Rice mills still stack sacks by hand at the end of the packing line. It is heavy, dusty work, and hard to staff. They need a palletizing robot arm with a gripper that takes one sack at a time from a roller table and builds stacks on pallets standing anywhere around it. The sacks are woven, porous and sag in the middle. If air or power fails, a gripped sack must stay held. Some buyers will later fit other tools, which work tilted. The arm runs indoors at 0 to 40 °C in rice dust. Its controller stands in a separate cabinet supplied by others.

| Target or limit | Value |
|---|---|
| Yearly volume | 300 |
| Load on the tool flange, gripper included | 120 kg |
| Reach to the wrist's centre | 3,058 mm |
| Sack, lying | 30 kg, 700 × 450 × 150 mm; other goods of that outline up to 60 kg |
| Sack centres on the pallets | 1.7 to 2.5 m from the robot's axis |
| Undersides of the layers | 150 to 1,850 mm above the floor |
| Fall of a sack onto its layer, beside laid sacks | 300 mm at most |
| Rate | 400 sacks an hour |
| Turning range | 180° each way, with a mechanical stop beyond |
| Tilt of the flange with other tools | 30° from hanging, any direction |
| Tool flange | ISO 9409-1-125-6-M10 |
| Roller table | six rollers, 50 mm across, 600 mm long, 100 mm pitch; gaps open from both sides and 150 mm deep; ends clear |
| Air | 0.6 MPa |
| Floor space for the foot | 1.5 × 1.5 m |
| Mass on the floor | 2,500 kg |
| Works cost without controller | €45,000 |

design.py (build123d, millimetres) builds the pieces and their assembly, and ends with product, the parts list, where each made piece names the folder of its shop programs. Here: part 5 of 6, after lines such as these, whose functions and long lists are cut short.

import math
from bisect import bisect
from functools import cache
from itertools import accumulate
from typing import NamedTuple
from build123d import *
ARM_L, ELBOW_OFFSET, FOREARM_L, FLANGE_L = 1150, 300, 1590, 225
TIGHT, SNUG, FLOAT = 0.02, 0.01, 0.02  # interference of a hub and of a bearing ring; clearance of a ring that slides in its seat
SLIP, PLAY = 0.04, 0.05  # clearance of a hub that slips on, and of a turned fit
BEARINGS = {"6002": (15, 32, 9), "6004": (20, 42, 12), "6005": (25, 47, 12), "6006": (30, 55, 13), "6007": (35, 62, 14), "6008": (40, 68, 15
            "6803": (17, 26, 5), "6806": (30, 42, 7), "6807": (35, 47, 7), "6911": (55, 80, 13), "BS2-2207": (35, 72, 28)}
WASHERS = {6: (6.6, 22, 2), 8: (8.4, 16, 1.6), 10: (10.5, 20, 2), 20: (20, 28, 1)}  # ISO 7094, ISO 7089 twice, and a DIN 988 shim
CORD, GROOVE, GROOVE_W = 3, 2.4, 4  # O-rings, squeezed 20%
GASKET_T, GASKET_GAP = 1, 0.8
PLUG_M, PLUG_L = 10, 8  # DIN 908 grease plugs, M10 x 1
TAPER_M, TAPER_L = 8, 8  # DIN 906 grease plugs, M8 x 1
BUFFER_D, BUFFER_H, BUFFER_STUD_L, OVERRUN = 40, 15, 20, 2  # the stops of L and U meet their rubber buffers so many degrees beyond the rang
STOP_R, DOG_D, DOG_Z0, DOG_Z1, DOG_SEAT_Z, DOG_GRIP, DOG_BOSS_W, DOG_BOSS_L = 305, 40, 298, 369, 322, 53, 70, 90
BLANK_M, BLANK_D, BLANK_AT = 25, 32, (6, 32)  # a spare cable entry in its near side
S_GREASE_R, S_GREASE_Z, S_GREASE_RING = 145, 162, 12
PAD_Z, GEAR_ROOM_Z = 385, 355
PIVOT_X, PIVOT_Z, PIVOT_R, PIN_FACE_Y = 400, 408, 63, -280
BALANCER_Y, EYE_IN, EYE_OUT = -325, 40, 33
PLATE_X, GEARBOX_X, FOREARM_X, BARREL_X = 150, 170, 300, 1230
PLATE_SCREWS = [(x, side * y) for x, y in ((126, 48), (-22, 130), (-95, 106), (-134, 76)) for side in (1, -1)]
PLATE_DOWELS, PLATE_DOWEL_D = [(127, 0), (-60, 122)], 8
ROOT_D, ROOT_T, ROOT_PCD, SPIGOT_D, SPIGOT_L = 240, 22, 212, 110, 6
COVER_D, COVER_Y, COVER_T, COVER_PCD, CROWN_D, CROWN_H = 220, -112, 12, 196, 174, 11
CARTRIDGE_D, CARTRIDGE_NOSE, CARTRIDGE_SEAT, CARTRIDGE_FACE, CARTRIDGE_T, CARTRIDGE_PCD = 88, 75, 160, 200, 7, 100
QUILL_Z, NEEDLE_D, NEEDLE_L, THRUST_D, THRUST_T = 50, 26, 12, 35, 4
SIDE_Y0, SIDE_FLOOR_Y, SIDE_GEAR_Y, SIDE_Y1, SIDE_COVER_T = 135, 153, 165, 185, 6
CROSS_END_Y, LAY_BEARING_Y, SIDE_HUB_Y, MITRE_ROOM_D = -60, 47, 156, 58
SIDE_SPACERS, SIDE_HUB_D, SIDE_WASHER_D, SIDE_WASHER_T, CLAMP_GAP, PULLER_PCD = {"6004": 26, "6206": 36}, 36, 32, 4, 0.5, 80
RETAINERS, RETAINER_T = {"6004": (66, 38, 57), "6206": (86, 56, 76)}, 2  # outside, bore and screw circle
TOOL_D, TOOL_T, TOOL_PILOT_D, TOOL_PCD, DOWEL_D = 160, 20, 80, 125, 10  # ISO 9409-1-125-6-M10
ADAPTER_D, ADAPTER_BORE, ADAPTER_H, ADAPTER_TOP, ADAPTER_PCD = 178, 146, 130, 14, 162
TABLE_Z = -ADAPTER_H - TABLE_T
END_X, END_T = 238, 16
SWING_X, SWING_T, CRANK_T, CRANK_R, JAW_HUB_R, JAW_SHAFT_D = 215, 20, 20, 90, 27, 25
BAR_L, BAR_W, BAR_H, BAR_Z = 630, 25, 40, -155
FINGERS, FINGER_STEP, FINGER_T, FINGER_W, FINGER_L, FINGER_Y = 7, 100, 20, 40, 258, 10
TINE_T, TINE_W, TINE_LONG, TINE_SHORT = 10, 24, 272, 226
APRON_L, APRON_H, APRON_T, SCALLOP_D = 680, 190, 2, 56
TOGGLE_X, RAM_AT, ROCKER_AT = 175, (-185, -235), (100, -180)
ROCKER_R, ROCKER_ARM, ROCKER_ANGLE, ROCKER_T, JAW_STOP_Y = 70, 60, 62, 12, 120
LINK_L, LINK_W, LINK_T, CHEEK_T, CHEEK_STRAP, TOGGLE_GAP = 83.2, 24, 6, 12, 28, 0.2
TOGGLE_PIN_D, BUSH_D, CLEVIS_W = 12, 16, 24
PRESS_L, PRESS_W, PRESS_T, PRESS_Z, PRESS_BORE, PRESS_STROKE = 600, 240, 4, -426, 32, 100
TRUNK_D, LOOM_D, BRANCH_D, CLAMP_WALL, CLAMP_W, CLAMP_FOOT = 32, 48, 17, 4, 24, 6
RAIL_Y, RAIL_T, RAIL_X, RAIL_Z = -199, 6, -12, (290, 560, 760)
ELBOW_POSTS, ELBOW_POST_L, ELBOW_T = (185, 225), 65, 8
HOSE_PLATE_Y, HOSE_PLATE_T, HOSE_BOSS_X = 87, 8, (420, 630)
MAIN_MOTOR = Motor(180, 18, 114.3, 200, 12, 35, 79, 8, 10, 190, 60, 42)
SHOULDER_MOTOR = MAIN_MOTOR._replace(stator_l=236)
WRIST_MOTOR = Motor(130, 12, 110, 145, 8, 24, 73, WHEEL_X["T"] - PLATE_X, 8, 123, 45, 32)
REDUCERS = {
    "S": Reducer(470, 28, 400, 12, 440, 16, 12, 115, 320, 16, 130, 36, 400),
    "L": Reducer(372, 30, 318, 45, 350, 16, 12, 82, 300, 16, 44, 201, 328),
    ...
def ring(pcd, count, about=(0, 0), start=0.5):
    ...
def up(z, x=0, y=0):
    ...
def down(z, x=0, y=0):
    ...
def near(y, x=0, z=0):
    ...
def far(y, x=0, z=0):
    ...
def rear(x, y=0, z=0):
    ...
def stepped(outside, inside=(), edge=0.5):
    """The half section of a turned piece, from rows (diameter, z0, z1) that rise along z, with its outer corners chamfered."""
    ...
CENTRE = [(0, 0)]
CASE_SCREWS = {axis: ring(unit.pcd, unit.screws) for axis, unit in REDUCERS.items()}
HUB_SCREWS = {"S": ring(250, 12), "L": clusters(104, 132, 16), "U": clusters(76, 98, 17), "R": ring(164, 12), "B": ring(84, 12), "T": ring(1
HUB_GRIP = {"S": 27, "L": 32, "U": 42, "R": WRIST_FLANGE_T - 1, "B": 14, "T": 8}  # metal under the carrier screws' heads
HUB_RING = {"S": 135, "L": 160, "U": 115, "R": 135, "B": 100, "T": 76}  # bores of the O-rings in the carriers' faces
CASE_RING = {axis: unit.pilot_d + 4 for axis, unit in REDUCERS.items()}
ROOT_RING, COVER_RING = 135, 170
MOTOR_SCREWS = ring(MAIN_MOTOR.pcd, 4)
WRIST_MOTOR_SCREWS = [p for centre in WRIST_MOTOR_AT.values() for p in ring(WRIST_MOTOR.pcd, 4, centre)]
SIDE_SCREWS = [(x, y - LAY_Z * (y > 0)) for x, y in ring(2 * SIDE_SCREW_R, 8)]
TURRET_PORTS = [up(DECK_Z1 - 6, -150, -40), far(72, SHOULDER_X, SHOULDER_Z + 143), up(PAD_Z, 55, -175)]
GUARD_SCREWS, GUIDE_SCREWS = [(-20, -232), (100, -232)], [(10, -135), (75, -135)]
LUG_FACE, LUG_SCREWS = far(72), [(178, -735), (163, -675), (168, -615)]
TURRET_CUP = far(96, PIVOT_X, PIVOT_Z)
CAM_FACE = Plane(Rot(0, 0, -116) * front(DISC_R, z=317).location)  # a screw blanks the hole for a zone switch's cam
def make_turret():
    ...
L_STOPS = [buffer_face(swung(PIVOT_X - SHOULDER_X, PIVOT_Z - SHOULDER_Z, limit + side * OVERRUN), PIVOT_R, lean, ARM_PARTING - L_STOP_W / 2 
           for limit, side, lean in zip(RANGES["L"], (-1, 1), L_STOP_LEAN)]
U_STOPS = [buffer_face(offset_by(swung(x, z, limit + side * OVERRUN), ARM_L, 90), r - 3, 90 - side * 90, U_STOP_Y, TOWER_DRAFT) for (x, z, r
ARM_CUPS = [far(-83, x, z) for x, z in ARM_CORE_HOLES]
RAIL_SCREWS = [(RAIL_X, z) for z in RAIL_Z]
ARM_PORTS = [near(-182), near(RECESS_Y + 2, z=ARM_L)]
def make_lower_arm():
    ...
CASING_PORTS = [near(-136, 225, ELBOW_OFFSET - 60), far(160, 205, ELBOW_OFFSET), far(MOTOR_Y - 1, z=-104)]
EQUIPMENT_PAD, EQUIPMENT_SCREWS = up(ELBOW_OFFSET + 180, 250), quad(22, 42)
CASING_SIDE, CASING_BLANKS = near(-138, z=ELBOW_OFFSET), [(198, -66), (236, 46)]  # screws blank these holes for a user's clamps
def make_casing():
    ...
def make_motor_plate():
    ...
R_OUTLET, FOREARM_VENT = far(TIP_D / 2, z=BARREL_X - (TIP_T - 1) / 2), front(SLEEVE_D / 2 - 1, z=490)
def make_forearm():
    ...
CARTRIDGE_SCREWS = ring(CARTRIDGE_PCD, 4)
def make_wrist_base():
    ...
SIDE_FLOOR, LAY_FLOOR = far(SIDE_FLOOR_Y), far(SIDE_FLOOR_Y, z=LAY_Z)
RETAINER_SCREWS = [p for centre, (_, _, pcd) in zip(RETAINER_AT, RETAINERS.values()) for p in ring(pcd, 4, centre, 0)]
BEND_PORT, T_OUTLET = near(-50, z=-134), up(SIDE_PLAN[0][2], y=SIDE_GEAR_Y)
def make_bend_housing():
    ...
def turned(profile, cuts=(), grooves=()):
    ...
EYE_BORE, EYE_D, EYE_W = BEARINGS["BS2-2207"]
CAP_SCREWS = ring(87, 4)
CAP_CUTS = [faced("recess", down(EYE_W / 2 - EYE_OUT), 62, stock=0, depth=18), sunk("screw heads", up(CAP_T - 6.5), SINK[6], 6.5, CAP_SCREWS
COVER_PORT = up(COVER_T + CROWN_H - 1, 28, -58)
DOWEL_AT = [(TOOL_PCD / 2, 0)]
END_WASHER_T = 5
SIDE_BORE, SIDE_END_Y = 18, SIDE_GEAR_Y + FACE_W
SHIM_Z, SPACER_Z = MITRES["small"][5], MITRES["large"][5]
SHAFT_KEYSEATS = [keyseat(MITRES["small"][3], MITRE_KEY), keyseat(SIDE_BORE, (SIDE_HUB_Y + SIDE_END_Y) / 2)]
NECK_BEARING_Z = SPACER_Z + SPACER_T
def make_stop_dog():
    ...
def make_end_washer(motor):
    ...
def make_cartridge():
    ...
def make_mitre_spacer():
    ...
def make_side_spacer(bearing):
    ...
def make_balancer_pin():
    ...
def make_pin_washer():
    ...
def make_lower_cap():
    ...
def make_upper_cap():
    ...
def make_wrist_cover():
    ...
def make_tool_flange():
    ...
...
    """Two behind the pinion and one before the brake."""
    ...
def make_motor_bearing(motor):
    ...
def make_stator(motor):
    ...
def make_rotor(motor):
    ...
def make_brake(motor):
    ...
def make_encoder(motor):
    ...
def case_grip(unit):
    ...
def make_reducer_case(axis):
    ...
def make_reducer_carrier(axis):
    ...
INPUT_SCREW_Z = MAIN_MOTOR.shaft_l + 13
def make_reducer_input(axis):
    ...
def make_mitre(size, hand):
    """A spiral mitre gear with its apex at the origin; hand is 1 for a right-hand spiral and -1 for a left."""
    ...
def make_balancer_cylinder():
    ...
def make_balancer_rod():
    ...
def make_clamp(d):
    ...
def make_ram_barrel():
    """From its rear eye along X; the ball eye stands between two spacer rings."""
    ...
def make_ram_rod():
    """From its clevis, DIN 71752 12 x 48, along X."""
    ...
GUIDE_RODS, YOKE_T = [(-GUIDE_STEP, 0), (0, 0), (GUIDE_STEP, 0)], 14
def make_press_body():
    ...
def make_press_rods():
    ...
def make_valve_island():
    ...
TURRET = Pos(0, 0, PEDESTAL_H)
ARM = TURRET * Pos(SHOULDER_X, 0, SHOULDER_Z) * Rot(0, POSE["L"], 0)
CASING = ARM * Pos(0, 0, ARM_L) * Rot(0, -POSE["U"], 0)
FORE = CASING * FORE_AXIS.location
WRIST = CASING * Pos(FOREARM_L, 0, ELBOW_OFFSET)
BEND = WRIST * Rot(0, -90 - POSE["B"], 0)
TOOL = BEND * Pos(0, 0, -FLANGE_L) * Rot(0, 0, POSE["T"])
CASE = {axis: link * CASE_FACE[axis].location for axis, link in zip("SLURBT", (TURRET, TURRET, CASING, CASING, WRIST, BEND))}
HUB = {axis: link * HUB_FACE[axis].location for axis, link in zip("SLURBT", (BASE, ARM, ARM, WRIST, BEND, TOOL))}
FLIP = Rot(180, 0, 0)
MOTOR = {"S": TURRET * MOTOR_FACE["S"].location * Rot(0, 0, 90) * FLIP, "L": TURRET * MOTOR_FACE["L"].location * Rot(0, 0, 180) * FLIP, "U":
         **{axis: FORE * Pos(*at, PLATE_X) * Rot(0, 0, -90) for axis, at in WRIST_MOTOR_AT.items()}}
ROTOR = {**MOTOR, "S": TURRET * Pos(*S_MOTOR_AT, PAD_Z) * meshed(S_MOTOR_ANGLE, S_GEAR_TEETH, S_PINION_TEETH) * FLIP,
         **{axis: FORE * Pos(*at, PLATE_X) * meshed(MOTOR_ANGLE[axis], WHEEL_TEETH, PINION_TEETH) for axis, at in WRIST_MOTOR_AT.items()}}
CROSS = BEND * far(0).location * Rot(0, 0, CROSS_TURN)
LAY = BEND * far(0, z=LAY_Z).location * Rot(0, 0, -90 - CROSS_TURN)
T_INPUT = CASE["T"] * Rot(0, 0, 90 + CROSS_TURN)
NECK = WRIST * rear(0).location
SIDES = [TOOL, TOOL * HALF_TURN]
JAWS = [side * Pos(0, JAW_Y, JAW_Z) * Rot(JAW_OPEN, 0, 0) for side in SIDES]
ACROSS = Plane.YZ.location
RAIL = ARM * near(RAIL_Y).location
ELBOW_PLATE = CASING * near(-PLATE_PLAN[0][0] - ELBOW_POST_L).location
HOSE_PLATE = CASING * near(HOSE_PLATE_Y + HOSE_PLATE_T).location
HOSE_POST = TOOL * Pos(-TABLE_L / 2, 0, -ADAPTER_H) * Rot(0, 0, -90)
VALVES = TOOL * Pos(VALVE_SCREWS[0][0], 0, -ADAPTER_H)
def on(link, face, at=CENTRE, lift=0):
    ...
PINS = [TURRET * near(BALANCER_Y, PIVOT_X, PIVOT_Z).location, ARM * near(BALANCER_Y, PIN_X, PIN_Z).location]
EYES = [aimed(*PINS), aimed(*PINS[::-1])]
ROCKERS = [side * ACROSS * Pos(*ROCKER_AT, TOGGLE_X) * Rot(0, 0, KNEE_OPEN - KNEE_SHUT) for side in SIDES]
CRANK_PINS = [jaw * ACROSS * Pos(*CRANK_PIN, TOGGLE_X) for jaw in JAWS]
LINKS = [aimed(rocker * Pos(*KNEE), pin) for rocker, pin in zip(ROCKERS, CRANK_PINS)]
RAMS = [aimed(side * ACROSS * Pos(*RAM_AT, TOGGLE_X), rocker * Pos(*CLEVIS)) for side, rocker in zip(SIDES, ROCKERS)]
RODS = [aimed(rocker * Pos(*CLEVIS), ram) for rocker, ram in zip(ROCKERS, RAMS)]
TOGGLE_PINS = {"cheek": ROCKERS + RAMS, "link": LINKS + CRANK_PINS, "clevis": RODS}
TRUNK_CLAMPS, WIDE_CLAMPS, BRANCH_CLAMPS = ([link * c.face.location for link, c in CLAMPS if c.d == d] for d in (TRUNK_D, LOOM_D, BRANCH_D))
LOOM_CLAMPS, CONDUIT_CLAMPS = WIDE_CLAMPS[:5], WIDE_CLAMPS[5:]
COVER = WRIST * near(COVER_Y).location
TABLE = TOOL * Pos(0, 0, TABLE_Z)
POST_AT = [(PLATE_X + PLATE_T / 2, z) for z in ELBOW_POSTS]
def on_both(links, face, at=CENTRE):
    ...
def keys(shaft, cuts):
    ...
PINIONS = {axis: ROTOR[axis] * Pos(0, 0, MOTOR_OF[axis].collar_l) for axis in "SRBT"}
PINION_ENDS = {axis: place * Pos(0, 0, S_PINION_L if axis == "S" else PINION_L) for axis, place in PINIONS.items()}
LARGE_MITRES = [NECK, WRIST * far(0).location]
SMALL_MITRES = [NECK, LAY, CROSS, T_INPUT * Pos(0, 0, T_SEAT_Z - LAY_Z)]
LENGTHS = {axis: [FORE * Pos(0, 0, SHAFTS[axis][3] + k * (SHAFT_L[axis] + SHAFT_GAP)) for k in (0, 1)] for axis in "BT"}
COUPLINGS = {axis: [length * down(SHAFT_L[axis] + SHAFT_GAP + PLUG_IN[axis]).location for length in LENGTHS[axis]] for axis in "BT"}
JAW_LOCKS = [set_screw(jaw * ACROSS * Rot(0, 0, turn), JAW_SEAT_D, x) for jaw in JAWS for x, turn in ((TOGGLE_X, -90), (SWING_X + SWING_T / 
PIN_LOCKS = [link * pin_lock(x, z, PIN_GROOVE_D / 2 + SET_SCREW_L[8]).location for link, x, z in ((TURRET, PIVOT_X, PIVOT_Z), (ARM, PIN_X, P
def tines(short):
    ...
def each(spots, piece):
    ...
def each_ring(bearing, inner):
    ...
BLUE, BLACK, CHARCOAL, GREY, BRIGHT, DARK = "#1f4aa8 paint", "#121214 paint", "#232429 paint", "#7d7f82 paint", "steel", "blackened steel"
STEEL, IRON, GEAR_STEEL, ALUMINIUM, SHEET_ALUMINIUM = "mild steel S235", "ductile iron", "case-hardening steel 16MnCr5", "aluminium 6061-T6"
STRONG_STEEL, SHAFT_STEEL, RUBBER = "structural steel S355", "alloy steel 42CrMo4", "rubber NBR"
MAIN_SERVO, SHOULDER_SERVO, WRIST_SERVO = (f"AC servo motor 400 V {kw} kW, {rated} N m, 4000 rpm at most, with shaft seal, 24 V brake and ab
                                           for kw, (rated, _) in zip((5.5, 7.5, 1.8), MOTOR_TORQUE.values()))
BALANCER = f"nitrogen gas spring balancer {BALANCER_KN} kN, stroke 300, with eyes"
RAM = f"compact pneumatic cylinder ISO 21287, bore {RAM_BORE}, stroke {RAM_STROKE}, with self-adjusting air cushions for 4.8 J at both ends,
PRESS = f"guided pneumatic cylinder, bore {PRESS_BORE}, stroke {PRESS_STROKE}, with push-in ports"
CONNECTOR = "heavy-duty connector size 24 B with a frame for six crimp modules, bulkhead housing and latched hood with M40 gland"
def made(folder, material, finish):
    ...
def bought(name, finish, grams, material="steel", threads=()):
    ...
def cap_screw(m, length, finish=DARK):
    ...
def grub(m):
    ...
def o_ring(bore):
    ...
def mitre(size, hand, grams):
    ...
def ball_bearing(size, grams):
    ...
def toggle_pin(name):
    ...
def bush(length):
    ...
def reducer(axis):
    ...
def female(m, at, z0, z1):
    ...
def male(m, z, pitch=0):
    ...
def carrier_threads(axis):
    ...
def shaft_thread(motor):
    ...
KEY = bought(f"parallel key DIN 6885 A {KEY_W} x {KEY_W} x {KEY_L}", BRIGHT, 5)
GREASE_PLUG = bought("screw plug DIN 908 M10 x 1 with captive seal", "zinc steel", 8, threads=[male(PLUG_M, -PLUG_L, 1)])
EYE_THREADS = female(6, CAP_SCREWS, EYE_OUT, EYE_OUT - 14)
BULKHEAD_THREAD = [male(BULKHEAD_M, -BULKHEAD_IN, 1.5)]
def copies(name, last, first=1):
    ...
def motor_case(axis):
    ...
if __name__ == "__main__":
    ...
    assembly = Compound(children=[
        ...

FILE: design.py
        CASE["T"] * make_reducer_case("T"),  # T reducer case-1
        HUB["T"] * Pos(0, 0, -REDUCERS["T"].out) * make_reducer_carrier("T"),  # T reducer carrier-1
        T_INPUT * make_reducer_input("T"),  # T reducer input-1
        *each(on(CASE["T"], up(case_grip(REDUCERS["T"])), CASE_SCREWS["T"]), make_screw(6, 35)),  # T case screw
        *each(on(HUB["T"], up(HUB_GRIP["T"]), HUB_SCREWS["T"]), make_screw(8, 20)),  # T hub screw
        CASE["T"] * Pos(0, 0, GROOVE / 2) * make_o_ring(CASE_RING["T"]),  # T case seal-1
        HUB["T"] * Pos(0, 0, -GROOVE / 2) * make_o_ring(HUB_RING["T"]),  # T hub seal-1
        *each([MOTOR[axis] for axis in "SU"], make_stator(MAIN_MOTOR)),  # Main motor stator
        *each([ROTOR[axis] for axis in "SU"], make_rotor(MAIN_MOTOR)),  # Main motor rotor
        *each([MOTOR[axis] * Pos(0, 0, z) for axis in "SU" for z in motor_bearings(MAIN_MOTOR)], make_motor_bearing(MAIN_MOTOR)),  # Main motor bearing
        *each([MOTOR[axis] for axis in "SU"], make_brake(MAIN_MOTOR)),  # Main motor brake
        *each([MOTOR[axis] for axis in "SU"], make_encoder(MAIN_MOTOR)),  # Main motor encoder
        *each([MOTOR[axis] * Pos(0, 0, -GROOVE / 2) for axis in "SU"], make_o_ring(motor_ring(MAIN_MOTOR))),  # Main motor seal
        MOTOR["L"] * make_stator(SHOULDER_MOTOR),  # Shoulder motor stator-1
        ROTOR["L"] * make_rotor(SHOULDER_MOTOR),  # Shoulder motor rotor-1
        *each([MOTOR["L"] * Pos(0, 0, z) for z in motor_bearings(SHOULDER_MOTOR)], make_motor_bearing(SHOULDER_MOTOR)),  # Shoulder motor bearing
        MOTOR["L"] * make_brake(SHOULDER_MOTOR),  # Shoulder motor brake-1
        MOTOR["L"] * make_encoder(SHOULDER_MOTOR),  # Shoulder motor encoder-1
        MOTOR["L"] * Pos(0, 0, -GROOVE / 2) * make_o_ring(motor_ring(SHOULDER_MOTOR)),  # Shoulder motor seal-1
        *each([MOTOR[axis] for axis in "RBT"], make_stator(WRIST_MOTOR)),  # Wrist motor stator
        *each([ROTOR[axis] for axis in "RBT"], make_rotor(WRIST_MOTOR)),  # Wrist motor rotor
        *each([MOTOR[axis] * Pos(0, 0, z) for axis in "RBT" for z in motor_bearings(WRIST_MOTOR)], make_motor_bearing(WRIST_MOTOR)),  # Wrist motor bearing
        *each([MOTOR[axis] for axis in "RBT"], make_brake(WRIST_MOTOR)),  # Wrist motor brake
        *each([MOTOR[axis] for axis in "RBT"], make_encoder(WRIST_MOTOR)),  # Wrist motor encoder
        *each([MOTOR[axis] * Pos(0, 0, -GROOVE / 2) for axis in "RBT"], make_o_ring(motor_ring(WRIST_MOTOR))),  # Wrist motor seal
        *each(on(MOTOR["S"], down(-MAIN_MOTOR.flange_t), MOTOR_SCREWS), make_screw(12, 35)),  # S motor screw
        *each(on(MOTOR["L"], down(-MAIN_MOTOR.flange_t), MOTOR_SCREWS), make_screw(12, 35)),  # L motor screw
        *each(on(MOTOR["U"], down(-MAIN_MOTOR.flange_t), MOTOR_SCREWS), make_screw(12, 35)),  # U motor screw
        *each(on(FORE, down(PLATE_X - WRIST_MOTOR.flange_t), WRIST_MOTOR_SCREWS), make_washer(8)),  # Wrist motor washer
        *each(on(FORE, down(PLATE_X - WRIST_MOTOR.flange_t), WRIST_MOTOR_SCREWS, WASHERS[8][2]), make_screw(8, 25)),  # Wrist motor screw
        *each([MOTOR[axis] * Pos(0, 0, INPUT_SCREW_Z) for axis in "LU"], make_screw(12, 35)),  # Input gear screw
        TURRET * make_turret(),  # Turret-1
        TURRET * Pos(STOP_R, 0, 0) * make_stop_dog(),  # Stop dog-1
        TURRET * down(DOG_Z1 - DOG_GRIP, STOP_R).location * make_screw(12, 70),  # Stop dog screw-1
        TURRET * CAM_FACE.location * make_hexagon_screw(16),  # Turret blanking screw-1
        TURRET * down(GEAR_ROOM_Z).location * make_lip_seal(),  # Lip seal-1
        PINIONS["S"] * make_gear("S pinion"),  # S pinion-1
        PINION_ENDS["S"] * make_end_washer(MAIN_MOTOR),  # S pinion washer-1
        PINION_ENDS["S"] * Pos(0, 0, END_WASHER_T) * make_hexagon_screw(25),  # S pinion screw-1
        *each([TURRET * face.location for face in TURRET_PORTS], make_grease_plug()),  # Turret grease plug
        *each([TURRET * TURRET_CUP.location, *(ARM * face.location for face in ARM_CUPS)], make_core_plug()),  # Core plug
        TURRET * GUARD_PLACE * make_guard(),  # Guard-1
        TURRET * GUIDE_PLACE * make_cable_guide(),  # Cable guide-1
        *each(on(TURRET, up(PAD_Z + 1 + SHEET_T), GUARD_SCREWS + GUIDE_SCREWS), make_screw(8, 16)),  # Guard screw
        TURRET * LUG_FACE.location * make_lifting_lug(),  # Lifting lug-1
        *each(on(TURRET, LUG_FACE, LUG_SCREWS, LUG_T), make_screw(16, 35)),  # Lifting lug screw
        ARM * make_lower_arm(),  # Lower arm-1
        *each([ARM * face.location for face in L_STOPS + U_STOPS], make_buffer()),  # Buffer
        *each([ARM * face.location for face in ARM_PORTS], make_grease_plug()),  # Arm grease plug
        RAIL * make_loom_rail(),  # Loom rail-1
        *each(on(RAIL, up(RAIL_T), RAIL_SCREWS), make_screw(8, 16)),  # Rail screw
        *each([pin * Pos(0, 0, BALANCER_Y - PIN_FACE_Y) for pin in PINS], make_balancer_pin()),  # Balancer pin
        *each(PIN_LOCKS, make_set_screw(8)),  # Pin set screw
        EYES[0] * make_balancer_cylinder(),  # Balancer cylinder-1
        EYES[1] * make_balancer_rod(),  # Balancer rod-1
        *each_ring("BS2-2207", True),  # Eye bearing inner ring
        *each_ring("BS2-2207", False),  # Eye bearing outer ring
        *each([pin * Pos(0, 0, EYE_W / 2) for pin in PINS], make_pin_washer()),  # Pin washer
        *each([pin * Pos(0, 0, EYE_W / 2 + 6) for pin in PINS], make_screw(10, 25)),  # Pin screw
        EYES[0] * Pos(0, 0, EYE_OUT) * make_lower_cap(),  # Lower cap-1
        EYES[1] * Pos(0, 0, EYE_OUT) * make_upper_cap(),  # Upper cap-1
        *each(on(EYES[0], CAP_CUTS[1].face, CAP_SCREWS, EYE_OUT), make_screw(6, 16)),  # Lower cap screw
        *each(on(EYES[1], CAP_CUTS[1].face, CAP_SCREWS, EYE_OUT), make_screw(6, 16)),  # Upper cap screw
        CASING * make_casing(),  # Casing-1
        *each([CASING * face.location for face in CASING_PORTS], make_grease_plug()),  # Casing grease plug
        *each(on(CASING, EQUIPMENT_PAD, EQUIPMENT_SCREWS[2:]), make_screw(10, 16)),  # Equipment screw
        *each(on(CASING, CASING_SIDE, CASING_BLANKS), make_screw(8, 12)),  # Casing blanking screw
        FORE * Pos(0, 0, PLATE_X) * make_motor_plate(),  # Motor plate-1
        FORE * Pos(0, 0, GEARBOX_X - GROOVE / 2) * make_plate_seal(),  # Motor plate seal-1
        *each(on(FORE, down(GEARBOX_X + 10), PLATE_DOWELS), turned(stepped([(PLATE_DOWEL_D + SNUG, 0, 20)], edge=0.8))),  # Motor plate dowel
        *each(on(FORE, down(PLATE_X + 9), PLATE_SCREWS), make_screw(8, 25)),  # Motor plate screw
        FORE * make_forearm(),  # Forearm-1
        FORE * Pos(0, 0, FOREARM_X - GROOVE / 2) * make_o_ring(ROOT_RING),  # Forearm seal-1
        *each(on(FORE, up(FOREARM_X + ROOT_T - 1), ring(ROOT_PCD, 12)), make_washer(10)),  # Forearm washer
        *each(on(FORE, up(FOREARM_X + ROOT_T - 1), ring(ROOT_PCD, 12), WASHERS[10][2]), make_screw(10, 40)),  # Forearm screw
        FORE * FOREARM_VENT.location * make_grease_plug(),  # Forearm plug-1
        FORE * make_gear("R shaft"),  # R shaft-1
        *each(LENGTHS["B"], make_gear("B shaft")),  # B shaft
        *each(LENGTHS["T"], make_gear("T shaft")),  # T shaft
        *each(COUPLINGS["B"], make_gear("B coupling")),  # B coupling
        *each(COUPLINGS["T"], make_gear("T coupling")),  # T coupling
        FORE * make_gear("R wheel"),  # R wheel-1
        FORE * make_gear("B wheel"),  # B wheel-1
        FORE * make_gear("T wheel"),  # T wheel-1
        *each([PINION_ENDS["R"] * FLIP, PINIONS["T"]], make_gear("end pinion")),  # End pinion
        PINIONS["B"] * make_gear("middle pinion"),  # Middle pinion-1
        *each([PINION_ENDS[axis] for axis in "RBT"], make_end_washer(WRIST_MOTOR)),  # Pinion washer
        *each([PINION_ENDS[axis] * Pos(0, 0, END_WASHER_T) for axis in "RBT"], make_screw(8, 25)),  # Pinion screw
        FORE * down(END_SCREW_Z).location * make_washer(6),  # Shaft end washer-1
        FORE * down(END_SCREW_Z - WASHERS[6][2]).location * make_screw(6, 12),  # Shaft end screw-1
        *each_ring("6911", True),  # Forearm bearing inner ring
        *each_ring("6911", False),  # Forearm bearing outer ring
        *each_ring("6806", True),  # Plate bearing inner ring
        *each_ring("6806", False),  # Plate bearing outer ring
        *each_ring("6005", True),  # T hub bearing inner ring
        *each_ring("6005", False),  # T hub bearing outer ring
        *each_ring("6009", True),  # B hub bearing inner ring
        *each_ring("6009", False),  # B hub bearing outer ring
        *each_ring("6807", True),  # B steady bearing inner ring
        *each_ring("6807", False),  # B steady bearing outer ring
        *each_ring("6803", True),  # T steady bearing inner ring
        *each_ring("6803", False),  # T steady bearing outer ring
        *each(on(ELBOW_PLATE, up(-ELBOW_POST_L), POST_AT), make_post()),  # Bracket post
        ELBOW_PLATE * make_elbow_bracket(),  # Elbow bracket-1
        *each(on(ELBOW_PLATE, up(ELBOW_T), POST_AT), make_screw(8, 20)),  # Elbow bracket screw
        HOSE_PLATE * make_hose_plate(),  # Hose plate-1
        *each(on(HOSE_PLATE, down(0), [(x, -ELBOW_OFFSET) for x in HOSE_BOSS_X]), make_screw(10, 20)),  # Hose plate screw
        WRIST * make_wrist_base(),  # Wrist base-1
        NECK * make_cartridge(),  # Cartridge-1
        *each(on(NECK, up(CARTRIDGE_FACE + CARTRIDGE_T), CARTRIDGE_SCREWS), make_screw(5, 16)),  # Cartridge screw
        *each_ring("6008", True),  # Neck bearing inner ring
        *each_ring("6008", False),  # Neck bearing outer ring
        NECK * down(NECK_BEARING_Z - PLAY).location * make_circlip(68),  # Neck circlip-1
        *each_ring("6007", True),  # Tail bearing inner ring
        *each_ring("6007", False),  # Tail bearing outer ring
        NECK * make_gear("B quill"),  # B quill-1
        NECK * Pos(0, 0, QUILL_Z) * make_needle_bearing(),  # Needle bearing-1
        NECK * Pos(0, 0, QUILL_Z - THRUST_T) * make_thrust_bearing(),  # Thrust bearing-1
        NECK * make_gear("T spindle"),  # T spindle-1
        *each(keys(NECK, SHAFT_KEYSEATS[:1]), make_key()),  # Spindle key
        *each(keys(SMALL_MITRES[3], SHAFT_KEYSEATS[:1]), make_key()),  # Input key
        *each(on_both(LARGE_MITRES, up(SPACER_Z)), make_mitre_spacer()),  # Mitre spacer
        *each(on_both(SMALL_MITRES, up(SHIM_Z)), make_washer(20)),  # Mitre shim
        LARGE_MITRES[0] * make_mitre("large", -1),  # Large left mitre gear-1
        LARGE_MITRES[1] * make_mitre("large", 1),  # Large right mitre gear-1
        *each(SMALL_MITRES[:2], make_mitre("small", -1)),  # Small left mitre gear
        *each(SMALL_MITRES[2:], make_mitre("small", 1)),  # Small right mitre gear
        COVER * Pos(0, 0, -GROOVE / 2) * make_o_ring(COVER_RING),  # Wrist cover seal-1
        COVER * make_wrist_cover(),  # Wrist cover-1
        *each(on(COVER, up(COVER_T - 4), ring(COVER_PCD, 8)), make_screw(6, 16)),  # Wrist cover screw
        COVER * COVER_PORT.location * make_grease_plug(),  # Wrist grease plug-1
        CROSS * make_cross_shaft(),  # Cross shaft-1
        *each(keys(CROSS, SHAFT_KEYSEATS), make_key()),  # Cross shaft key
        CROSS * Pos(0, 0, CROSS_END_Y) * make_ring("6002", True),  # Cover bearing inner ring-1
        CROSS * Pos(0, 0, CROSS_END_Y) * make_ring("6002", False),  # Cover bearing outer ring-1
        CROSS * Pos(0, 0, SIDE_FLOOR_Y - BEARINGS["6004"][2]) * make_ring("6004", True),  # Cross bearing inner ring-1
        CROSS * Pos(0, 0, SIDE_FLOOR_Y - BEARINGS["6004"][2]) * make_ring("6004", False),  # Cross bearing outer ring-1
        BEND * make_bend_housing(),  # Bend housing-1
        LAY * make_lay_shaft(),  # Lay shaft-1
        *each(keys(LAY, SHAFT_KEYSEATS), make_key()),  # Lay shaft key
        *each_ring("6006", True),  # Mitre bearing inner ring
        *each_ring("6006", False),  # Mitre bearing outer ring
        *each_ring("6206", True),  # Lay bearing inner ring
        *each_ring("6206", False),  # Lay bearing outer ring
        BEND * SIDE_FLOOR.location * make_bearing_retainer("6004"),  # Cross retainer-1
        BEND * LAY_FLOOR.location * make_bearing_retainer("6206"),  # Lay retainer-1
        *each(on(BEND, SIDE_FLOOR, RETAINER_SCREWS, RETAINER_T), make_screw(4, 8)),  # Retainer screw
        CROSS * make_side_spacer("6004"),  # Cross spacer-1
        LAY * make_side_spacer("6206"),  # Lay spacer-1
        *each([shaft * Pos(0, 0, SIDE_HUB_Y) for shaft in (CROSS, LAY)], make_gear("side gear")),  # Side gear
        *each(on_both([CROSS, LAY], up(SIDE_END_Y + SIDE_WASHER_T)), make_countersunk_washer()),  # Side gear washer
        *each(on_both([CROSS, LAY], up(SIDE_END_Y + SIDE_WASHER_T)), make_countersunk_screw(16)),  # Side gear screw
        BEND * BEND_PORT.location * make_grease_plug(),  # Bend grease plug-1
        BEND * far(SIDE_Y1 + (GASKET_GAP - GASKET_T) / 2).location * make_side_gasket(),  # Side gasket-1
        BEND * far(SIDE_Y1 + GASKET_GAP).location * make_side_cover(),  # Side cover-1
        *each(on(BEND, far(SIDE_Y1 + GASKET_GAP + SIDE_COVER_T), SIDE_SCREWS), make_screw(6, 16)),  # Side cover screw
        TOOL * make_tool_flange(),  # Tool flange-1
        *each(on(TOOL, up(-10), DOWEL_AT), turned(stepped([(DOWEL_D + SNUG, 0, 20)], edge=1))),  # Dowel
        TOOL * make_adapter(),  # Adapter-1
        *each(on(TOOL, down(-ADAPTER_TOP), ring(TOOL_PCD, 6)), make_screw(10, 25)),  # Adapter screw
        TABLE * make_table(),  # Table-1
        *each(on(TABLE, down(8.5), ring(ADAPTER_PCD, 8)), make_screw(8, 20)),  # Table screw
        *each(on(TABLE, TABLE_CUTS[0].face, TABLE_CUTS[0].at), make_screw(8, 20)),  # Frame screw
        *each([side * ACROSS * Pos(0, 0, END_X) for side in SIDES], make_end_plate()),  # End plate
        *each([side * ACROSS * Pos(0, 0, END_X + END_T) for side in SIDES], make_end_cover()),  # End cover
        *each([side * face.location for side in SIDES for face in (Plane.YZ.offset(END_X + END_T), rear(END_X + END_T + APRON_T))], make_pivot_cover()),  # Pivot cover
        *each(on_both(SIDES, Plane.YZ.offset(END_X + END_T + APRON_T), COVER_SCREWS), make_screw(6, 12)),  # End cover screw
        *each([jaw * ACROSS for jaw in JAWS], make_pivot_shaft()),  # Pivot shaft
        *each([jaw * ACROSS * Pos(0, 0, x) for jaw in JAWS for x in (END_X, -PIVOT_END)], make_ring("6004", True)),  # Pivot bearing inner ring
        *each([jaw * ACROSS * Pos(0, 0, x) for jaw in JAWS for x in (END_X, -PIVOT_END)], make_ring("6004", False)),  # Pivot bearing outer ring
        *each([jaw * ACROSS * Pos(0, 0, x) for jaw in JAWS for x in (SWING_X, -SWING_X - SWING_T)], make_swing_arm()),  # Swing arm
        *each([jaw * ACROSS * Pos(0, 0, CRANK_X) for jaw in JAWS], make_crank()),  # Crank

        *each(JAW_LOCKS, make_set_screw(6)),  # Jaw set screw
        *each([jaw * Pos(0, BAR_Y, BAR_Z) for jaw in JAWS], make_jaw_bar()),  # Jaw bar
        *each(on_both(JAWS, far(BAR_Y + BAR_W / 2, z=BAR_Z), SWING_SCREWS), make_screw(8, 40)),  # Jaw bar screw
        *each(on_both(JAWS, up(0), [(x, 0) for x in FINGER_X]), make_finger()),  # Finger
        *each(on_both(JAWS, FINGER_HEADS, FINGER_SCREWS), make_screw(6, 45)),  # Finger screw
        *each(tines(0), make_tine(TINE_LONG)),  # Long tine
        *each(tines(1), make_tine(TINE_SHORT)),  # Short tine
        *each([place for jaw in JAWS for x in FINGER_X for place in on(jaw, TINE_HEADS.offset(x), TINE_SCREWS)], make_screw(6, 12)),  # Tine screw
        *each(on_both(JAWS, near(FINGER_Y - FINGER_W / 2)), make_apron()),  # Apron
        *each(on_both(JAWS, near(FINGER_Y - FINGER_W / 2 - APRON_T), [(x, APRON_Z) for x in FINGER_X]), make_screw(6, 12)),  # Apron screw
        *each([side * ACROSS * Pos(0, 0, TOGGLE_X + x) for side in SIDES for x in (TOGGLE_W / 2, -TOGGLE_W / 2 - CHEEK_T)], make_cheek()),  # Cheek
        *each(on(TABLE, CHEEK_HEADS, both_ends(CHEEK_SCREWS)), make_screw(6, 20)),  # Cheek screw
        *each(on(TABLE, down(0), JAW_STOPS), make_screw(8, 12)),  # Jaw stop screw
        *each(on_both(ROCKERS, up(-ROCKER_T / 2)), make_rocker()),  # Rocker
        *each([link * Pos(0, 0, x) for link in LINKS for x in (TOGGLE_W / 2, -TOGGLE_W / 2 - LINK_T)], make_link()),  # Link
        *each(ROCKERS + LINKS + CRANK_PINS, make_bush(CRANK_T)),  # Toggle bush
        *each(RODS, make_bush(ROCKER_T)),  # Clevis bush
        *each(on_both(TOGGLE_PINS["cheek"], up(-PIN_GRIP["cheek"] / 2)), make_toggle_pin(PIN_GRIP["cheek"])),  # Cheek pin
        *each(on_both(TOGGLE_PINS["link"], up(-PIN_GRIP["link"] / 2)), make_toggle_pin(PIN_GRIP["link"])),  # Link pin
        *each(on_both(TOGGLE_PINS["clevis"], up(-PIN_GRIP["clevis"] / 2)), make_toggle_pin(PIN_GRIP["clevis"])),  # Clevis pin
        *each([pin * Pos(0, 0, PIN_GRIP[name] / 2 + TOGGLE_GAP + PLAY) for name, pins in TOGGLE_PINS.items() for pin in pins], make_circlip(TOGGLE_PIN_D)),  # Pin clip
        *each(RAMS, make_ram_barrel()),  # Jaw cylinder barrel
        *each(RODS, make_ram_rod()),  # Jaw cylinder rod
        TOOL * make_press_body(),  # Press cylinder body-1
        TOOL * make_press_rods(),  # Press cylinder rods-1
        TOOL * Pos(0, 0, PRESS_Z - PRESS_T) * make_press_plate(),  # Press plate-1
        *each(on(TOOL, down(PRESS_Z - PRESS_T), PRESS_SCREWS), make_screw(8, 16)),  # Press plate screw
        VALVES * make_valve_island(),  # Valve island-1
        *each(on(TOOL, up(8 - ADAPTER_H), VALVE_SCREWS), make_screw(6, 16)),  # Valve island screw
        HOSE_POST * make_hose_post(),  # Hose post-1
        *each(on(HOSE_POST, up(SHEET_T), POST_SCREWS), make_screw(8, 16)),  # Hose post screw
        TRUNK_CLAMPS[0] * make_clamp(TRUNK_D),  # Trunk clamp-1
        *each(on_both(TRUNK_CLAMPS, up(CLAMP_FOOT), Clamp(TRUNK_D, Plane.XY).screws), make_screw(6, 12)),  # Trunk clamp screw
        *each(LOOM_CLAMPS, make_clamp(LOOM_D)),  # Loom clamp
        *each(on_both(LOOM_CLAMPS, up(CLAMP_FOOT), Clamp(LOOM_D, Plane.XY).screws), make_screw(6, 12)),  # Loom clamp screw
        *each(CONDUIT_CLAMPS, make_clamp(LOOM_D)),  # Conduit clamp
        *each(on_both(CONDUIT_CLAMPS, up(CLAMP_FOOT), Clamp(LOOM_D, Plane.XY).screws), make_screw(6, 12)),  # Conduit clamp screw
        *each(BRANCH_CLAMPS, make_clamp(BRANCH_D)),  # Branch clamp
        *each(on_both(BRANCH_CLAMPS, up(CLAMP_FOOT), Clamp(BRANCH_D, Plane.XY).screws), make_screw(6, 12)),  # Branch clamp screw
    ])
    product = {
        "name": "Six-axis sack palletizing robot with fork gripper",
        "yearly": 300,
        "pieces": {
            "Floor plate": made("floor_plate", STEEL, "#3a3b3e paint"),
            "Column": made("column", STEEL, BLACK),
            "Gusset": made("gusset", STEEL, BLACK),
            "Top plate": made("top_plate", STEEL, BLACK),
            "Anchor": bought("bonded floor anchor M20 with nut and washer", DARK, 300),
            "Base": made("base", "cast iron", BLUE),
            "Base bolt": cap_screw(20, 65),
            "Nose screw": {"bought": "ISO4017 M12x16", "finish": BRIGHT},
            "Shuttle": made("shuttle", SHAFT_STEEL, DARK),
            "Keeper": made("keeper", STRONG_STEEL, BLUE),
            "Crush tube": made("crush_tube", "stainless steel 304", BRIGHT),
            "Keeper screw": cap_screw(8, 45, BLUE),
            "Taper plug": bought("taper screw plug DIN 906 M8 x 1", "zinc steel", 2, threads=[male(TAPER_M, -TAPER_L, 1)]),
            "Cable tube": made("cable_tube", "steel C45", DARK),
            "Tube liner": made("tube_liner", "acetal (POM)", "black plastic"),
            "Loom hanger": made("loom_hanger", STEEL, "zinc steel"),
            "Hanger screw": cap_screw(8, 16),
            "Earth stud": bought("earth stud M6 with two nuts and toothed lock washers", "brass", 12, "brass C360", [male(6, -9)]),
            "Box gasket": made("box_gasket", RUBBER, "black rubber"),
            "Connector box": made("connector_box", "aluminium A356", "#a4a6a8 paint"),
            "Box screw": cap_screw(8, 110),
            "Hatch gasket": made("hatch_gasket", RUBBER, "black rubber"),
            "Hatch": made("hatch", SHEET_ALUMINIUM, "#a4a6a8 paint"),
            "Hatch screw": cap_screw(4, 10),
            "Blanking plug": bought("blanking plug M25 x 1.5 with captive seal", "#8d8e90 plastic", 7, "PA6", [male(BLANK_M, -PLUG_L, 1.5)]),
            "Encoder board": made("encoder_board", "FR4", "green plastic"),
            "Board screw": cap_screw(3, 8),
            "Cable socket": bought(CONNECTOR, GREY, 260, "aluminium A380"),
            "Cable hood": bought(CONNECTOR, GREY, 420, "aluminium A380"),
            "Socket screw": cap_screw(4, 12),
            "Air bulkhead": bought("push-in bulkhead union for 8 mm hose, M16 x 1.5", BRIGHT, 40, "brass C360", BULKHEAD_THREAD),
            "Signal socket": bought("M12 panel feed-through, plugged on both sides, 12 pins, M16 x 1.5", BRIGHT, 35, "brass C360", BULKHEAD_THREAD),
            "Regulator bracket": made("regulator_bracket", STEEL, "zinc steel"),
            "Regulator bracket screw": cap_screw(6, 12),
            "Air regulator": bought("air pressure regulator 0.05 to 0.85 MPa, push-in ports", "#c9c6b8 plastic", 290, "aluminium A380"),
            "Regulator screw": cap_screw(5, 50),
            "S reducer case": bought(reducer("S"), BLUE, 38000),
            "S reducer carrier": bought(reducer("S"), BRIGHT, 46000, threads=carrier_threads("S")),
            "S reducer input": bought(reducer("S"), BRIGHT, 9000),
            "S case screw": cap_screw(12, 50, BLUE),
            "S hub screw": cap_screw(16, 50),
            "S case seal": o_ring(CASE_RING["S"]),
            "S hub seal": o_ring(HUB_RING["S"]),
            "S grease seal": o_ring(S_GREASE_RING),
            "L reducer case": bought(reducer("L"), BLUE, 19000),
            "L reducer carrier": bought(reducer("L"), BRIGHT, 62000, threads=carrier_threads("L")),
            "L reducer input": bought(reducer("L"), BRIGHT, 1500),
            "L case screw": cap_screw(12, 50, BLUE),
            "L hub screw": cap_screw(16, 55, BLUE),
            "L case seal": o_ring(CASE_RING["L"]),
            "L hub seal": o_ring(HUB_RING["L"]),
            "U reducer case": bought(reducer("U"), BLUE, 12000),
            "U reducer carrier": bought(reducer("U"), BRIGHT, 31000, threads=carrier_threads("U")),
            "U reducer input": bought(reducer("U"), BRIGHT, 1500),
            "U case screw": cap_screw(12, 50, BLUE),
            "U hub screw": cap_screw(12, 60, BLUE),
            "U case seal": o_ring(CASE_RING["U"]),
            "U hub seal": o_ring(HUB_RING["U"]),
            "R reducer case": bought(reducer("R"), BLUE, 9500, threads=female(8, CASE_SCREWS["R"], 0, 18)),
            "R reducer carrier": bought(reducer("R"), BLUE, 7000, threads=carrier_threads("R")),
            "R reducer input": bought(reducer("R"), BRIGHT, 700),
            "R case washer": {"bought": "ISO7089 M8", "finish": BLUE},
            "R case screw": cap_screw(8, 30, BLUE),
            "R hub screw": cap_screw(8, 30, BLUE),
            "R case seal": o_ring(CASE_RING["R"]),
            "R hub seal": o_ring(HUB_RING["R"]),
            "B reducer case": bought(reducer("B"), BLUE, 3300),
            "B reducer carrier": bought(reducer("B"), BRIGHT, 3600, threads=carrier_threads("B")),
            "B reducer input": bought(reducer("B"), BRIGHT, 330),
            "B case screw": cap_screw(6, 45, BLUE),
            "B hub screw": cap_screw(10, 30),
            "B case seal": o_ring(CASE_RING["B"]),
            "B hub seal": o_ring(HUB_RING["B"]),
            "T reducer case": bought(reducer("T"), BLUE, 2700),
            "T reducer carrier": bought(reducer("T"), BRIGHT, 3100, threads=carrier_threads("T")),
            "T reducer input": bought(reducer("T"), BRIGHT, 110),
            "T case screw": cap_screw(6, 35, BLUE),
            "T hub screw": cap_screw(8, 20),
            "T case seal": o_ring(CASE_RING["T"]),
            "T hub seal": o_ring(HUB_RING["T"]),
            "Main motor stator": bought(MAIN_SERVO, BLACK, 15700),
            "Main motor rotor": bought(MAIN_SERVO, BRIGHT, 7200, threads=shaft_thread(MAIN_MOTOR)),
            "Main motor bearing": bought(MAIN_SERVO, BRIGHT, 190),
            "Main motor brake": bought(MAIN_SERVO, "#26252d paint", 3500),
            "Main motor encoder": bought(MAIN_SERVO, "black plastic", 600, "PBT-GF30"),
            "Main motor seal": o_ring(motor_ring(MAIN_MOTOR)),
            "Shoulder motor stator": bought(SHOULDER_SERVO, BLACK, 19500),
            "Shoulder motor rotor": bought(SHOULDER_SERVO, BRIGHT, 9400, threads=shaft_thread(SHOULDER_MOTOR)),
            "Shoulder motor bearing": bought(SHOULDER_SERVO, BRIGHT, 190),
            "Shoulder motor brake": bought(SHOULDER_SERVO, "#26252d paint", 3500),
            "Shoulder motor encoder": bought(SHOULDER_SERVO, "black plastic", 600, "PBT-GF30"),
            "Shoulder motor seal": o_ring(motor_ring(SHOULDER_MOTOR)),
            "Wrist motor stator": bought(WRIST_SERVO, BLACK, 5900),
            "Wrist motor rotor": bought(WRIST_SERVO, BRIGHT, 2500, threads=shaft_thread(WRIST_MOTOR)),
            "Wrist motor bearing": bought(WRIST_SERVO, BRIGHT, 140),
            "Wrist motor brake": bought(WRIST_SERVO, "#26252d paint", 1300),
            "Wrist motor encoder": bought(WRIST_SERVO, "black plastic", 250, "PBT-GF30"),
            "Wrist motor seal": o_ring(motor_ring(WRIST_MOTOR)),
            "S motor screw": cap_screw(12, 35),
            "L motor screw": cap_screw(12, 35),
            "U motor screw": cap_screw(12, 35),
            "Wrist motor screw": cap_screw(8, 25, BRIGHT),
            "Wrist motor washer": {"bought": "ISO7089 M8", "finish": BRIGHT},
            "Input gear screw": cap_screw(12, 35),
            "Turret": made("turret", IRON, BLUE),
            "Stop dog": made("stop_dog", SHAFT_STEEL, DARK),
            "Stop dog screw": cap_screw(12, 70),
            "Turret blanking screw": {"bought": "ISO4017 M12x16", "finish": BRIGHT},
            "Lip seal": bought("radial shaft seal 125 x 150 x 12", "black rubber", 90, "rubber FKM"),
            "S pinion": made("s_pinion", GEAR_STEEL, BRIGHT),
            "S pinion washer": made("s_pinion_washer", "steel C45", BRIGHT),
            "S pinion screw": {"bought": "ISO4017 M12x25", "finish": DARK},
            "Turret grease plug": GREASE_PLUG,
            "Core plug": bought("core plug DIN 443, 60", BLUE, 50),
            "Guard": made("guard", STEEL, BLACK),
            "Cable guide": made("cable_guide", STEEL, BLACK),
            "Guard screw": cap_screw(8, 16),
            "Lifting lug": made("lifting_lug", STRONG_STEEL, BLUE),
            "Lifting lug screw": cap_screw(16, 35, BLUE),
            "Lower arm": made("lower_arm", IRON, BLUE),
            "Buffer": bought("rubber buffer 40 x 15 on a steel plate with stud M8 x 20", "black rubber", 45, RUBBER, [male(8, -BUFFER_STUD_L)]),
            "Arm grease plug": GREASE_PLUG,
            "Loom rail": made("loom_rail", STEEL, BLACK),
            "Rail screw": cap_screw(8, 16),
            "Balancer pin": made("balancer_pin", SHAFT_STEEL, DARK),
            "Pin set screw": grub(8),
            "Balancer cylinder": bought(BALANCER, BLUE, 16000, threads=EYE_THREADS),
            "Balancer rod": bought(BALANCER, BLUE, 10000, threads=EYE_THREADS),
            "Eye bearing inner ring": bought("sealed spherical roller bearing BS2-2207-2RS", BRIGHT, 182),
            "Eye bearing outer ring": bought("sealed spherical roller bearing BS2-2207-2RS", BRIGHT, 338),
            "Pin washer": made("pin_washer", "steel C45", DARK),
            "Pin screw": cap_screw(10, 25),
            "Lower cap": made("lower_cap", ALUMINIUM, BLUE),
            "Upper cap": made("upper_cap", ALUMINIUM, BLUE),
            "Lower cap screw": cap_screw(6, 16, BLUE),
            "Upper cap screw": cap_screw(6, 16, BLUE),
            "Casing": made("casing", IRON, BLUE),
            "Casing grease plug": GREASE_PLUG,
            "Equipment screw": cap_screw(10, 16, BLUE),
            "Casing blanking screw": cap_screw(8, 12, BLUE),
            "Motor plate": made("motor_plate", ALUMINIUM, BLUE),
            "Motor plate seal": bought("O-ring 265 x 3", "black rubber", 7, RUBBER),
            "Motor plate dowel": {"bought": "ISO2338 8x20"},
            "Motor plate screw": cap_screw(8, 25),
            "Forearm": made("forearm", "aluminium A356", BLUE),
            "Forearm seal": o_ring(ROOT_RING),
            "Forearm washer": {"bought": "ISO7089 M10", "finish": BLUE},
            "Forearm screw": cap_screw(10, 40, BLUE),
            "Forearm plug": GREASE_PLUG,
            "R shaft": made("r_shaft", SHAFT_STEEL, BRIGHT),
            "B shaft": made("b_shaft", SHAFT_STEEL, BRIGHT),
            "T shaft": made("t_shaft", SHAFT_STEEL, BRIGHT),
            "B coupling": made("b_coupling", SHAFT_STEEL, BRIGHT),
            "T coupling": made("t_coupling", SHAFT_STEEL, BRIGHT),
            "R wheel": made("r_wheel", GEAR_STEEL, BRIGHT),
            "B wheel": made("b_wheel", GEAR_STEEL, BRIGHT),
            "T wheel": made("t_wheel", GEAR_STEEL, BRIGHT),
            "End pinion": made("end_pinion", GEAR_STEEL, BRIGHT),
            "Middle pinion": made("middle_pinion", GEAR_STEEL, BRIGHT),
            "Pinion washer": made("pinion_washer", "steel C45", BRIGHT),
            "Pinion screw": cap_screw(8, 25),
            "Shaft end washer": bought("extra large washer ISO 7094, 6", BRIGHT, 5),
            "Shaft end screw": cap_screw(6, 12),
            "Forearm bearing inner ring": ball_bearing("6911 C3", 66),
            "Forearm bearing outer ring": ball_bearing("6911 C3", 124),
            "Plate bearing inner ring": ball_bearing("6806", 9),
            "Plate bearing outer ring": ball_bearing("6806", 17),
            "T hub bearing inner ring": ball_bearing("6005", 28),
            "T hub bearing outer ring": ball_bearing("6005", 52),
            "B hub bearing inner ring": ball_bearing("6009", 86),
            "B hub bearing outer ring": ball_bearing("6009", 159),
            "B steady bearing inner ring": ball_bearing("6807", 10),
            "B steady bearing outer ring": ball_bearing("6807", 19),
            "T steady bearing inner ring": ball_bearing("6803", 3),
            "T steady bearing outer ring": ball_bearing("6803", 5),
            "Thrust bearing": bought("axial needle bearing AXK2035 with two washers", BRIGHT, 15),
            "Needle bearing": bought("drawn cup needle bearing HK2012", BRIGHT, 14),
            "Bracket post": bought("hexagon spacer M8 x 65", DARK, 120, threads=[male(8, -12), *female(8, CENTRE, ELBOW_POST_L, ELBOW_POST_L - 16)]),
            "Elbow bracket": made("elbow_bracket", STRONG_STEEL, BLACK),
            "Elbow bracket screw": cap_screw(8, 20, BRIGHT),
            "Hose plate": made("hose_plate", ALUMINIUM, "#2e2d33 paint"),
            "Hose plate screw": cap_screw(10, 20),
            "Wrist base": made("wrist_base", IRON, BLUE),
            "Cartridge": made("cartridge", ALUMINIUM, "aluminium"),
            "Cartridge screw": cap_screw(5, 16),
            "Neck bearing inner ring": ball_bearing("6008 C3", 66),  # its two fits take 0.011 of its 0.015 to 0.033 of clearance
            "Neck bearing outer ring": ball_bearing("6008 C3", 124),
            "Neck circlip": bought("circlip DIN 472, 68 x 2.5", DARK, 20, "spring steel"),
            "Tail bearing inner ring": ball_bearing("6007", 54),
            "Tail bearing outer ring": ball_bearing("6007", 101),
            "B quill": made("b_quill", SHAFT_STEEL, BRIGHT),
            "T spindle": made("t_spindle", GEAR_STEEL, BRIGHT),
            "Spindle key": KEY,
            "Input key": KEY,
            "Mitre spacer": made("mitre_spacer", "steel C45", BRIGHT),
            "Mitre shim": bought("shim ring DIN 988, 20 x 28, about 1 thick, chosen to set the backlash", BRIGHT, 2),
            "Large left mitre gear": mitre("large", "left", 570),
            "Large right mitre gear": mitre("large", "right", 570),
            "Small left mitre gear": mitre("small", "left", 160),
            "Small right mitre gear": mitre("small", "right", 160),
            "Wrist cover seal": o_ring(COVER_RING),
            "Wrist cover": made("wrist_cover", ALUMINIUM, BLUE),
            "Wrist cover screw": cap_screw(6, 16, BLUE),
            "Wrist grease plug": GREASE_PLUG,
            "Cross shaft": made("cross_shaft", SHAFT_STEEL, BRIGHT),
            "Cross shaft key": KEY,
            "Cover bearing inner ring": {"bought": "BEARING 6002"},
            "Cover bearing outer ring": {"bought": "BEARING 6002"},
            "Cross bearing inner ring": {"bought": "BEARING 6004"},
            "Cross bearing outer ring": {"bought": "BEARING 6004"},
            "Bend housing": made("bend_housing", IRON, BLUE),
            "Lay shaft": made("lay_shaft", SHAFT_STEEL, BRIGHT),
            "Lay shaft key": KEY,
            "Mitre bearing inner ring": ball_bearing("6006", 42),
            "Mitre bearing outer ring": ball_bearing("6006", 78),
            "Lay bearing inner ring": ball_bearing("6206", 70),
            "Lay bearing outer ring": ball_bearing("6206", 130),
            "Cross retainer": made("cross_retainer", STEEL, DARK),
            "Lay retainer": made("lay_retainer", STEEL, DARK),
            "Retainer screw": cap_screw(4, 8),
            "Side gear": made("side_gear", GEAR_STEEL, BRIGHT),
            "Cross spacer": made("cross_spacer", "steel C45", BRIGHT),
            "Lay spacer": made("lay_spacer", "steel C45", BRIGHT),
            "Side gear washer": bought(f"countersunk shaft end washer {SIDE_WASHER_D} x {SIDE_WASHER_T}, for M6", DARK, 22),
            "Side gear screw": {"bought": "ISO10642 M6x16", "finish": DARK},
            "Bend grease plug": GREASE_PLUG,
            "Side gasket": made("side_gasket", RUBBER, "black rubber"),
            "Side cover": made("side_cover", STEEL, BLUE),
            "Side cover screw": cap_screw(6, 16, BLUE),
            "Tool flange": made("tool_flange", "steel C45", DARK),
            "Dowel": {"bought": "ISO2338 10x20"},
            "Adapter": made("adapter", ALUMINIUM, CHARCOAL),
            "Adapter screw": cap_screw(10, 25),
            "Table": made("table", ALUMINIUM, CHARCOAL),
            "Table screw": cap_screw(8, 20),
            "Frame screw": cap_screw(8, 20),
            "End plate": made("end_plate", ALUMINIUM, CHARCOAL),
            "End cover": made("end_cover", SHEET_ALUMINIUM, "aluminium"),
            "Pivot cover": made("pivot_cover", SHEET_ALUMINIUM, CHARCOAL),
            "End cover screw": cap_screw(6, 12, BRIGHT),
            "Pivot shaft": made("pivot_shaft", SHAFT_STEEL, DARK),
            "Pivot bearing inner ring": {"bought": "BEARING 6004"},
            "Pivot bearing outer ring": {"bought": "BEARING 6004"},
            "Swing arm": made("swing_arm", ALUMINIUM, "#55565a paint"),
            "Crank": made("crank", ALUMINIUM, "#55565a paint"),
            "Jaw set screw": grub(6),
            "Jaw bar": made("jaw_bar", ALUMINIUM, "#55565a paint"),
            "Jaw bar screw": cap_screw(8, 40),
            "Finger": made("finger", ALUMINIUM, "aluminium"),
            "Finger screw": cap_screw(6, 45),
            "Long tine": made("long_tine", ALUMINIUM, "aluminium"),
            "Short tine": made("short_tine", ALUMINIUM, "aluminium"),
            "Tine screw": cap_screw(6, 12, BRIGHT),
            "Apron": made("apron", SHEET_ALUMINIUM, CHARCOAL),
            "Apron screw": cap_screw(6, 12),
            "Cheek": made("cheek", ALUMINIUM, CHARCOAL),
            "Cheek screw": cap_screw(6, 20),
            "Jaw stop screw": cap_screw(8, 12),
            "Rocker": made("rocker", STRONG_STEEL, DARK),
            "Link": made("link", STRONG_STEEL, DARK),
            "Toggle bush": bush(CRANK_T),
            "Clevis bush": bush(ROCKER_T),
            "Cheek pin": toggle_pin("cheek"),
            "Link pin": toggle_pin("link"),
            "Clevis pin": toggle_pin("clevis"),
            "Pin clip": bought("circlip DIN 471, 12 x 1", DARK, 0.5, "spring steel"),
            "Jaw cylinder barrel": bought(RAM, "#4a4b50 paint", 1300, ALUMINIUM),
            "Jaw cylinder rod": bought(RAM, BRIGHT, 550),
            "Press cylinder body": bought(PRESS, "#4a4b50 paint", 2900, ALUMINIUM, female(8, GUIDE_BOLTS, TABLE_Z, TABLE_Z - 20)),
            "Press cylinder rods": bought(PRESS, BRIGHT, 1900, threads=female(8, PRESS_SCREWS, PRESS_Z, PRESS_Z + YOKE_T)),
            "Press plate": made("press_plate", SHEET_ALUMINIUM, CHARCOAL),
            "Press plate screw": cap_screw(8, 16),
            "Valve island": bought("valve island: two bistable 5/2 valves 24 V 1 W, inlet check valves, silencers, a pressure switch, four switch inputs in two series pairs", "#d9d9d4 plastic", 1300, ALUMINIUM),
            "Valve island screw": cap_screw(6, 16),
            "Hose post": made("hose_post", STEEL, BLACK),
            "Hose post screw": cap_screw(8, 16),
            "Trunk clamp": bought(f"hinged saddle clamp for a {TRUNK_D} mm bundle", "#8d8e90 plastic", 25, "PA6"),
            "Trunk clamp screw": cap_screw(6, 12, BRIGHT),
            "Loom clamp": bought("hinged saddle clamp for 48 mm conduit", "aluminium", 70, ALUMINIUM),
            "Loom clamp screw": cap_screw(6, 12, BRIGHT),
            "Conduit clamp": bought("hinged plastic saddle clamp for 48 mm conduit", "black plastic", 35, "PA6"),
            "Conduit clamp screw": cap_screw(6, 12, BRIGHT),
            "Branch clamp": bought("hinged saddle clamp for a 17 mm bundle", "#8d8e90 plastic", 18, "PA6"),
            "Branch clamp screw": cap_screw(6, 12, BRIGHT),
        },
        "bodies": {
            "frame": ["Floor plate-1", "Column-1", *copies("Gusset", 4), "Top plate-1", *copies("Anchor", 16), "Base-1", *copies("Base bolt", 8), "Cable tube-1", "Loom hanger-1",
                *copies("Hanger screw", 2), "Earth stud-1", "Box gasket-1", "Connector box-1", *copies("Box screw", 4), "Encoder board-1", *copies("Board screw", 4),
                *copies("Cable socket", 2), *copies("Cable hood", 2), *copies("Socket screw", 8), *copies("Air bulkhead", 2), "Signal socket-1", "Regulator bracket-1",
                *copies("Regulator bracket screw", 2), *copies("Air regulator", 2), *copies("Regulator screw", 4), "S reducer carrier-1", *copies("S hub screw", 12), "S hub seal-1",
                "S grease seal-1", "Trunk clamp-1", *copies("Trunk clamp screw", 2), "Nose screw-1", *copies("Crush tube", 2), "Keeper-1", *copies("Keeper screw", 12), "Taper plug-1", "Tube liner-1",
                "Hatch gasket-1", "Hatch-1", *copies("Hatch screw", 6), "Blanking plug-1"],
            "shuttle": ["Shuttle-1"],
            "turret": ["S reducer case-1", *copies("S case screw", 16), "S case seal-1", "L reducer case-1", *copies("L case screw", 16), "L case seal-1", *motor_case("S"), *motor_case("L"),
                "Stop dog-1", "Stop dog screw-1", "Turret blanking screw-1", *copies("S motor screw", 4),
                *copies("L motor screw", 4), "Turret-1", "Lip seal-1", *copies("Turret grease plug", 3), "Core plug-1", "Guard-1", "Cable guide-1", *copies("Guard screw", 4),
                "Lifting lug-1", *copies("Lifting lug screw", 3), "Balancer pin-1", "Pin set screw-1", "Eye bearing inner ring-1", "Pin washer-1", "Pin screw-1",
                *copies("Loom clamp", 2), *copies("Loom clamp screw", 4)],
            "S gear": ["S reducer input-1"],
            "arm": ["L reducer carrier-1", *copies("L hub screw", 21), "L hub seal-1", "U reducer carrier-1", *copies("U hub screw", 21), "U hub seal-1", *copies("Core plug", 4, 2),
                "Lower arm-1", *copies("Buffer", 4), *copies("Arm grease plug", 2), "Loom rail-1", *copies("Rail screw", 3), "Balancer pin-2", "Pin set screw-2", "Eye bearing inner ring-2",
                "Pin washer-2", "Pin screw-2", *copies("Loom clamp", 4, 3), *copies("Loom clamp screw", 8, 5), *copies("Branch clamp", 2), *copies("Branch clamp screw", 4)],
            "L motor": ["L reducer input-1", "Shoulder motor rotor-1", "Input gear screw-1"],
            "casing": ["U reducer case-1", *copies("U case screw", 16), "U case seal-1", "R reducer case-1", *copies("R case screw", 16), "R case seal-1", *motor_case("U"),
                *copies("R case washer", 16), *copies("Forearm washer", 12), "Forearm plug-1", "Taper plug-2", *copies("Equipment screw", 2), "Plate bearing outer ring-1", *copies("Wrist motor stator", 3),
                *copies("Wrist motor bearing", 3), *copies("Wrist motor bearing", 6, 5), "Wrist motor bearing-9", *copies("Wrist motor brake", 3), *copies("Wrist motor encoder", 3),
                *copies("Wrist motor seal", 3), *copies("U motor screw", 4), *copies("Wrist motor screw", 12), *copies("Wrist motor washer", 12), "Casing-1", *copies("Casing grease plug", 3), "Motor plate-1",
                "Motor plate seal-1", *copies("Motor plate dowel", 2), *copies("Motor plate screw", 8), "Forearm-1", "Forearm seal-1", *copies("Forearm screw", 12),
                *copies("Forearm bearing outer ring", 2), *copies("Bracket post", 2), "Elbow bracket-1", *copies("Elbow bracket screw", 2), "Hose plate-1",
                *copies("Hose plate screw", 2), "Loom clamp-5", *copies("Loom clamp screw", 10, 9), *copies("Conduit clamp", 2), *copies("Conduit clamp screw", 4),
                *copies("Branch clamp", 4, 3), *copies("Branch clamp screw", 8, 5), *copies("Casing blanking screw", 2)],
